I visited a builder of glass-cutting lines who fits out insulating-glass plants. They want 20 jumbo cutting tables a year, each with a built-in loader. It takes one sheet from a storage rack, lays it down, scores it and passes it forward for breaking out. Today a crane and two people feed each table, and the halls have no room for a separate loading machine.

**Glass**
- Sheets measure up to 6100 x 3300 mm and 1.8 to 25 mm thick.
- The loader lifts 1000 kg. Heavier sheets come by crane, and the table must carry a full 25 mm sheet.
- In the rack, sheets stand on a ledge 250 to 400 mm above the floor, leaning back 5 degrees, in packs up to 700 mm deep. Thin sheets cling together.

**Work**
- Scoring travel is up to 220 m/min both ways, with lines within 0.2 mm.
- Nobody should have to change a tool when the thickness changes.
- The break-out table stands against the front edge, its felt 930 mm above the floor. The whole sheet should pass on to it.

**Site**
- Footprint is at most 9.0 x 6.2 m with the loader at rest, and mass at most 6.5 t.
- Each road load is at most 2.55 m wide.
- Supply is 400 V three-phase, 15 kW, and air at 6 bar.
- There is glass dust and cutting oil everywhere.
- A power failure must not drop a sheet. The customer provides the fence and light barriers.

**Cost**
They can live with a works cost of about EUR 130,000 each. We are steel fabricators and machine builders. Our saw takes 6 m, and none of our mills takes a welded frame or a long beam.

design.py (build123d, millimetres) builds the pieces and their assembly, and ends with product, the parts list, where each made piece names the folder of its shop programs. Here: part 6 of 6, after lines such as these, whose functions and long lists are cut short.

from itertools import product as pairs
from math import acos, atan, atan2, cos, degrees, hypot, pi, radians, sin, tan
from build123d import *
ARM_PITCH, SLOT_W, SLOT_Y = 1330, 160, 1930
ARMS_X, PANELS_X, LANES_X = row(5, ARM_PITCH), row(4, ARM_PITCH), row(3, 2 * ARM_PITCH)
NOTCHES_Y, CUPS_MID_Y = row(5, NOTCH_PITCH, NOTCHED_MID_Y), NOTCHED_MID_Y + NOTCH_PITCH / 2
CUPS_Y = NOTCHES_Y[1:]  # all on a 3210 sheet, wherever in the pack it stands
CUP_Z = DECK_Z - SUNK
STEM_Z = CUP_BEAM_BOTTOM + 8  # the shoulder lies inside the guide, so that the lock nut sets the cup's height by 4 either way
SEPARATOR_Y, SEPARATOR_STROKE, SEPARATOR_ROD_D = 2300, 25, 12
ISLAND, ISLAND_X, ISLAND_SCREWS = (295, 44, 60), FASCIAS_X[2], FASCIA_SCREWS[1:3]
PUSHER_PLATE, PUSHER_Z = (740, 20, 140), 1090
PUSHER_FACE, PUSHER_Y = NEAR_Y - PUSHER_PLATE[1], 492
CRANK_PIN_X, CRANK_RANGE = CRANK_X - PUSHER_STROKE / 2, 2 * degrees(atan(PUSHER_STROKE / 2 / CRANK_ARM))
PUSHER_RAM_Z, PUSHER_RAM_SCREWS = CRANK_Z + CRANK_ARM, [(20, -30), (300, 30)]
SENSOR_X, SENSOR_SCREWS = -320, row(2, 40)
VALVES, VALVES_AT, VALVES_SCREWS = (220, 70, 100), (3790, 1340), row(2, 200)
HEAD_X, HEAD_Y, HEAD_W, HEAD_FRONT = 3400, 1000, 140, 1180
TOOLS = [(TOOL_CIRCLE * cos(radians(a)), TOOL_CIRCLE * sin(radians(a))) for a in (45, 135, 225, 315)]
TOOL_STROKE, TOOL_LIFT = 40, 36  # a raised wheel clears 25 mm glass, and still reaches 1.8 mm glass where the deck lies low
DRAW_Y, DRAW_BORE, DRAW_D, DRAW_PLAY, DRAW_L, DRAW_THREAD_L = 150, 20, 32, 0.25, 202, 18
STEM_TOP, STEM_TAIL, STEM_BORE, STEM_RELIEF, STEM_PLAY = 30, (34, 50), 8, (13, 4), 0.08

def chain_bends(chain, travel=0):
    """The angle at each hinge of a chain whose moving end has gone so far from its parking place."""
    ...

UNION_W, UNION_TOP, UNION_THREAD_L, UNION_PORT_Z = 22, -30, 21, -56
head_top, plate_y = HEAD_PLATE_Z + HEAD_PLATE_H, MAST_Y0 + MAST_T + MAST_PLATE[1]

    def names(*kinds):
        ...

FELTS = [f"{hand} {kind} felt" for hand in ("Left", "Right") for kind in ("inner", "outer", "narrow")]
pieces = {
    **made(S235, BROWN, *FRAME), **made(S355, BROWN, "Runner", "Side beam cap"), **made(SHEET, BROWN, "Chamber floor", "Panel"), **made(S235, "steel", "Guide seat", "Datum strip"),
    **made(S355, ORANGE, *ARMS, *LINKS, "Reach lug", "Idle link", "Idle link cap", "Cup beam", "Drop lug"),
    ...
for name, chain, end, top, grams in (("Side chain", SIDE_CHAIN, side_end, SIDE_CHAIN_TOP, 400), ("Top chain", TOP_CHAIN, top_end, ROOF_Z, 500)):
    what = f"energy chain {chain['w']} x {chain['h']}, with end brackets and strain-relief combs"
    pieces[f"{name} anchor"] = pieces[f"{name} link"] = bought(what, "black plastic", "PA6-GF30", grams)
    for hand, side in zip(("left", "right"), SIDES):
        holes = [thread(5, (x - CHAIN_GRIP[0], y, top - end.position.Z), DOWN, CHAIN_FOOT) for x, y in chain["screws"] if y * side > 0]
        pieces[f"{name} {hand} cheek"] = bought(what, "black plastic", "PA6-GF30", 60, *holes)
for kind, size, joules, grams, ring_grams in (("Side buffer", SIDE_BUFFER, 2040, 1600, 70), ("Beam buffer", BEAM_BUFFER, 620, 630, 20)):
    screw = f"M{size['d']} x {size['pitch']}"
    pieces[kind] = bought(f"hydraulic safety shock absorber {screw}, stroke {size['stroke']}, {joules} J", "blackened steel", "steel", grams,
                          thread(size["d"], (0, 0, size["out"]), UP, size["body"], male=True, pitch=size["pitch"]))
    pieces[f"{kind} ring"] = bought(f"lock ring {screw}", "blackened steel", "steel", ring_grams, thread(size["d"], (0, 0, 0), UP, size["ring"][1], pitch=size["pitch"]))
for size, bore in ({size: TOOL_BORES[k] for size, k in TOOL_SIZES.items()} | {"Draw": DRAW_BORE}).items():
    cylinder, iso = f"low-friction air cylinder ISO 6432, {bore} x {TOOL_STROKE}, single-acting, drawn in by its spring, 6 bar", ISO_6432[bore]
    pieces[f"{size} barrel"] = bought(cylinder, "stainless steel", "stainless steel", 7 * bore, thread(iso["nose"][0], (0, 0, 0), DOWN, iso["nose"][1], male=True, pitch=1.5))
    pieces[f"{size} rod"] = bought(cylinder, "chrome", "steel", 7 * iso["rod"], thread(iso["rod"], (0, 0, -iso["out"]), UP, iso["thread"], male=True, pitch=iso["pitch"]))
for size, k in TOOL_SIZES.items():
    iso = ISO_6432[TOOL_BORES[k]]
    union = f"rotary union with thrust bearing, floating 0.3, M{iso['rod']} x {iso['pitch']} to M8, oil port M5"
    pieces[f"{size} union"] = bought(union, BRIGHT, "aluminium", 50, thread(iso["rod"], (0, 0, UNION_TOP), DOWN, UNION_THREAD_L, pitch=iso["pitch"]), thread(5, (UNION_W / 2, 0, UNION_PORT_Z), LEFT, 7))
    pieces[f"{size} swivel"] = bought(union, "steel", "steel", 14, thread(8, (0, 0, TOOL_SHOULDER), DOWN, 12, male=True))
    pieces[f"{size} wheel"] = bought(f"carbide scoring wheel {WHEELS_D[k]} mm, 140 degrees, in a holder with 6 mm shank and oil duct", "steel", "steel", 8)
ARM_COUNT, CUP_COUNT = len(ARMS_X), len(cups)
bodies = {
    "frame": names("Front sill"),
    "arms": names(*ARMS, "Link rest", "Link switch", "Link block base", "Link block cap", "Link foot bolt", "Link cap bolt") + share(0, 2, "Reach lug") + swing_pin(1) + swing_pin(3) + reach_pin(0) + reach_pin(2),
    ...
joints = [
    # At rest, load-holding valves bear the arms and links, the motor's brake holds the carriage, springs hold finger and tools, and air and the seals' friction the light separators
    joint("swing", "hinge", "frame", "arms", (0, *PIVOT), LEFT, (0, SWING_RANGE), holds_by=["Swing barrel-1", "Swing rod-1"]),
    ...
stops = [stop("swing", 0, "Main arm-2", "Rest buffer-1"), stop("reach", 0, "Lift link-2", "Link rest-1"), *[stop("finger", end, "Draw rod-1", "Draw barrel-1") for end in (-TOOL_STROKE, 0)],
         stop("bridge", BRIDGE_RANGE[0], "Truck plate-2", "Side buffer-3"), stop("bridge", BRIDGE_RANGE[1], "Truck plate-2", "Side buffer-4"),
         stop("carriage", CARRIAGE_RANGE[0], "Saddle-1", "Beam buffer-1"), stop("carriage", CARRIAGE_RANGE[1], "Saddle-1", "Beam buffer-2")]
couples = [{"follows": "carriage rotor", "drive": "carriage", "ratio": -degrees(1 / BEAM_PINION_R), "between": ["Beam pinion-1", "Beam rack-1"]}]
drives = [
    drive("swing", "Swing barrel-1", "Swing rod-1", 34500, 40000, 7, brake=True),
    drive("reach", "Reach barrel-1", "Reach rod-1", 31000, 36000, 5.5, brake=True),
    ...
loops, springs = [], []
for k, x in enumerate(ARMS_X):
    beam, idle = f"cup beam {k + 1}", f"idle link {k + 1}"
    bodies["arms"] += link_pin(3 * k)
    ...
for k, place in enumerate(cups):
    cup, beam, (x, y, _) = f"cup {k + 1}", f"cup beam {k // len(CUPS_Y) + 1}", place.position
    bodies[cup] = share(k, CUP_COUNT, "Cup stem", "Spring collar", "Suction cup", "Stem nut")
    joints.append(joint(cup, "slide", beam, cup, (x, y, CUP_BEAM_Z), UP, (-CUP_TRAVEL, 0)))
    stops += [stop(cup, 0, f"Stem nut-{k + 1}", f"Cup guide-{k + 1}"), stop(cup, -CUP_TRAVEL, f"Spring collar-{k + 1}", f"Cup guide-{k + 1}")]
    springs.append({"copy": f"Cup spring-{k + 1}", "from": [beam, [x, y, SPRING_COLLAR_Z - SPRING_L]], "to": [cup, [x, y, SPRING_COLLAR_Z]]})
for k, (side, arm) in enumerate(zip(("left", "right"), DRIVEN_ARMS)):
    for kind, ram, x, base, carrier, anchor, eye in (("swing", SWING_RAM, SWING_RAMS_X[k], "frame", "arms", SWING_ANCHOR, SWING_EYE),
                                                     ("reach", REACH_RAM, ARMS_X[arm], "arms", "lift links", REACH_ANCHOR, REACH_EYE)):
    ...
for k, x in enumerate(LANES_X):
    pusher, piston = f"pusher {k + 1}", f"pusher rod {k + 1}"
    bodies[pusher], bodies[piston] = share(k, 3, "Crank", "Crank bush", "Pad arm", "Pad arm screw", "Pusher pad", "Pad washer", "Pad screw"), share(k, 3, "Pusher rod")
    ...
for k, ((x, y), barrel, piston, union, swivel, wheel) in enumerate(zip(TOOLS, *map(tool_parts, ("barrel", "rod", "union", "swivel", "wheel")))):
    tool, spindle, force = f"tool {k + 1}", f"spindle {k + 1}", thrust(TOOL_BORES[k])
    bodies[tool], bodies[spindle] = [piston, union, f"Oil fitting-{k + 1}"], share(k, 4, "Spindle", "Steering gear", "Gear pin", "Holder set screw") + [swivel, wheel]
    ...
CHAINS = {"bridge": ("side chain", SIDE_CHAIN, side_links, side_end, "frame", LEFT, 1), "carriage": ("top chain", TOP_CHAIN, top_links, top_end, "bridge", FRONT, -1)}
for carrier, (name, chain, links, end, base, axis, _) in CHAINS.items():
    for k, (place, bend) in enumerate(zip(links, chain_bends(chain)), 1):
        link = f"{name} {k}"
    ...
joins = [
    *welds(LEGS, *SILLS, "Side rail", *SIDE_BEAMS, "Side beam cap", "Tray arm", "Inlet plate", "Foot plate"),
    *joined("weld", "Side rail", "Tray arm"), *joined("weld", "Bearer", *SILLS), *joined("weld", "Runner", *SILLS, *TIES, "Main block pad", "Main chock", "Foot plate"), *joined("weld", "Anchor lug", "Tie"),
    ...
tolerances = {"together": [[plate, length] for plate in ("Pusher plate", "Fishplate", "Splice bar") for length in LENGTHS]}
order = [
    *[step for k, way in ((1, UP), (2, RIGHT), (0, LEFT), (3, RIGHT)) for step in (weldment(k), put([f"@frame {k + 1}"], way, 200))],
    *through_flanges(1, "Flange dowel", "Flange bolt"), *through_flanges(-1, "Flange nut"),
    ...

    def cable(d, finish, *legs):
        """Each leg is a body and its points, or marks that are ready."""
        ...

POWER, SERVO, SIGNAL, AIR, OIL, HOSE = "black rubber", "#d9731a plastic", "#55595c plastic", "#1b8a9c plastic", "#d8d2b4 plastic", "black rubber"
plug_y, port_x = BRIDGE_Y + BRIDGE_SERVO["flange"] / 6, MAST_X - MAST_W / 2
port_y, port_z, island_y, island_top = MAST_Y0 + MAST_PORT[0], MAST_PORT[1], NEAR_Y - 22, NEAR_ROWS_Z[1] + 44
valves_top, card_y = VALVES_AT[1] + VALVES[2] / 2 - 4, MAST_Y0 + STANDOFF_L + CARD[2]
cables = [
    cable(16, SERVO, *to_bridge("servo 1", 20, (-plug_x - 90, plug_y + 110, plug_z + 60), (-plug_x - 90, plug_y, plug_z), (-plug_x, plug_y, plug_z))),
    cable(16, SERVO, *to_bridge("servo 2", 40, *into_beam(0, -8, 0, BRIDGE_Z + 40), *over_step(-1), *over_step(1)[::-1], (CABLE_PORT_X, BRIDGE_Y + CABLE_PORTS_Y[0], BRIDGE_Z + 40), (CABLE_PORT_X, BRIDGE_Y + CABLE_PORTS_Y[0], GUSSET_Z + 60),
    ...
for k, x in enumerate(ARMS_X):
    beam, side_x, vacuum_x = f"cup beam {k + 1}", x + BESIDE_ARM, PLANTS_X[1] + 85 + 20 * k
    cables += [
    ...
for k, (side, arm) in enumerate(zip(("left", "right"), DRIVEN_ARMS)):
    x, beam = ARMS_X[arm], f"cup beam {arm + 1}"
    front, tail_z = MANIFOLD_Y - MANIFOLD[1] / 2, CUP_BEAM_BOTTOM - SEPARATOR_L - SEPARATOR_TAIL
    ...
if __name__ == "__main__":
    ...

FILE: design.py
    for k, x in enumerate(LANES_X):
        for d, finish, lane, end, end_z in ((6, AIR, 0, 190, PUSHER_RAM_Z + 20), (6, AIR, 1, 295, PUSHER_RAM_Z + 20), (4, SIGNAL, 2, SENSOR_X, PUSHER_Z + 26)):
            start, y, z = ISLAND_X + 78 * (k - 1) + 20 * (lane - 1), PUSHER_Y + 6 + 6 * lane, island_top + 26 + 7 * k
            cables.append(cable(d, finish, ("bridge", (start, y, island_top), (start, y, z), (x + end, y, z), (x + end, y, end_z))))

    out_of_mast = lambda at, y, z: ("carriage", (VALVES_AT[0] + at, y, valves_top), (VALVES_AT[0] + at, y, z), (port_x - 50, y, z))
    for k, (x, y) in enumerate([*TOOLS, (0, DRAW_Y)]):
        cables.append(cable(4, AIR, (*out_of_mast(17 * k - 70, port_y + 4 * k - 3, port_z), (HEAD_X + x, HEAD_Y + y, 1480), (HEAD_X + x, HEAD_Y + y, head_top + 114))))
    for k, (x, y) in enumerate(TOOLS):
        fitting, loop, hang = [HEAD_X + x + out * x / abs(x) for out in (UNION_W / 2 + 16, 52, 40)]
        cables.append(cable(4, OIL, (*out_of_mast(17 * k + 18, port_y + 5 * k - 7, port_z - 9), (hang, HEAD_Y + y, 1480), (hang, HEAD_Y + y, 1440)),
                            (f"tool {k + 1}", (loop, HEAD_Y + y, head_top), (loop, HEAD_Y + y, head_top + UNION_PORT_Z), (fitting, HEAD_Y + y, head_top + UNION_PORT_Z))))


    pose = {"bridge": 0, "carriage": 0}

    def move(seconds, **goals):
        return [{"move": {name.replace("_", " "): goal for name, goal in goals.items()}, "seconds": seconds}]

    def travel(seconds, **goals):
        """A move of bridge and carriage, in steps over which their chains roll on by one link."""
        start = dict(pose)
        rolls = {round((k * CHAINS[axis][1]["pitch"] - start[axis]) / (goal - start[axis]), 9) for axis, goal in goals.items() for k in range(-39, 39, 2)}
        marks = [0, *sorted(mark for mark in rolls if 0 < mark < 1), 1]
        for before, mark in zip(marks, marks[1:]):
            angles = {}
            for axis, goal in goals.items():
                name, chain, *_, sense = CHAINS[axis]
                was, pose[axis] = pose[axis], round(start[axis] + mark * (goal - start[axis]), 3)
                bends = zip(chain_bends(chain), chain_bends(chain, sense * was), chain_bends(chain, sense * pose[axis]))
                angles |= {f"{name} {k}": now - parked for k, (parked, last, now) in enumerate(bends, 1) if now != last}
            yield {"move": {**pose, **angles}, "seconds": seconds * (mark - before), "steady": True}

    pushers = lambda angle: {f"pusher {k + 1}": angle for k in range(len(LANES_X))}
    show = [
        *move(1, swing=95, reach=0), *move(0.4, swing=95, reach=35), *move(0.2, left_separator=-20, right_separator=-20), *move(0.4, swing=95, reach=0, left_separator=0, right_separator=0),
        *move(1, swing=0, reach=0), *travel(1, bridge=3135, carriage=-3420), *travel(0.3, bridge=4125), *move(0.2, finger=-TOOL_STROKE), *travel(0.5, bridge=3135), *move(0.1, finger=0),
        *travel(0.3, bridge=4125), *move(0.2, **pushers(CRANK_RANGE)), *travel(0.4, bridge=3465), *move(0.2, **pushers(0)),
        *travel(0.3, bridge=2805), *move(0.2, tool_2=6 - TOOL_LIFT), *travel(0.6, carriage=-1980), *move(0.2, steering=150), *travel(0.6, bridge=1485), *move(0.2, tool_2=0),
    ]

    product = {
        "name": "Jumbo glass cutting table with built-in loader",
        "yearly": 20,
        "pieces": pieces, "bodies": bodies, "joins": joins, "joints": joints, "stops": stops, "loops": loops, "couples": couples, "springs": springs, "drives": drives,
        "tools": [{"on": f"Cup beam-{k + 1}", "at": [x, CUPS_MID_Y, CUP_Z], "payload_kg": 1000 / ARM_COUNT} for k, x in enumerate(ARMS_X)],
        "cables": cables,
        "order": order,
        "tolerances": tolerances,
        "show": show,
        "carries": [{"on": names(*FELTS), "newtons": 12300}],  # a full sheet of 25 mm glass
        "spec": {"grams": 5300000, "volts": 400, "watts": 15000,
                 "flows": [{"of": "air", "bar": 0.7, "in": [0, CUPS_Y[0], CUP_Z - 8], "out": [0, CUPS_Y[0], STEM_Z - STEM_TAIL[1] + 2], "bore": 7},
                           {"of": "air", "bar": 0.7, "in": [ARM_PITCH, SEPARATOR_Y, CUP_Z - 6], "out": [ARM_PITCH, SEPARATOR_Y, tail_z + 2], "bore": 4}]},
    }
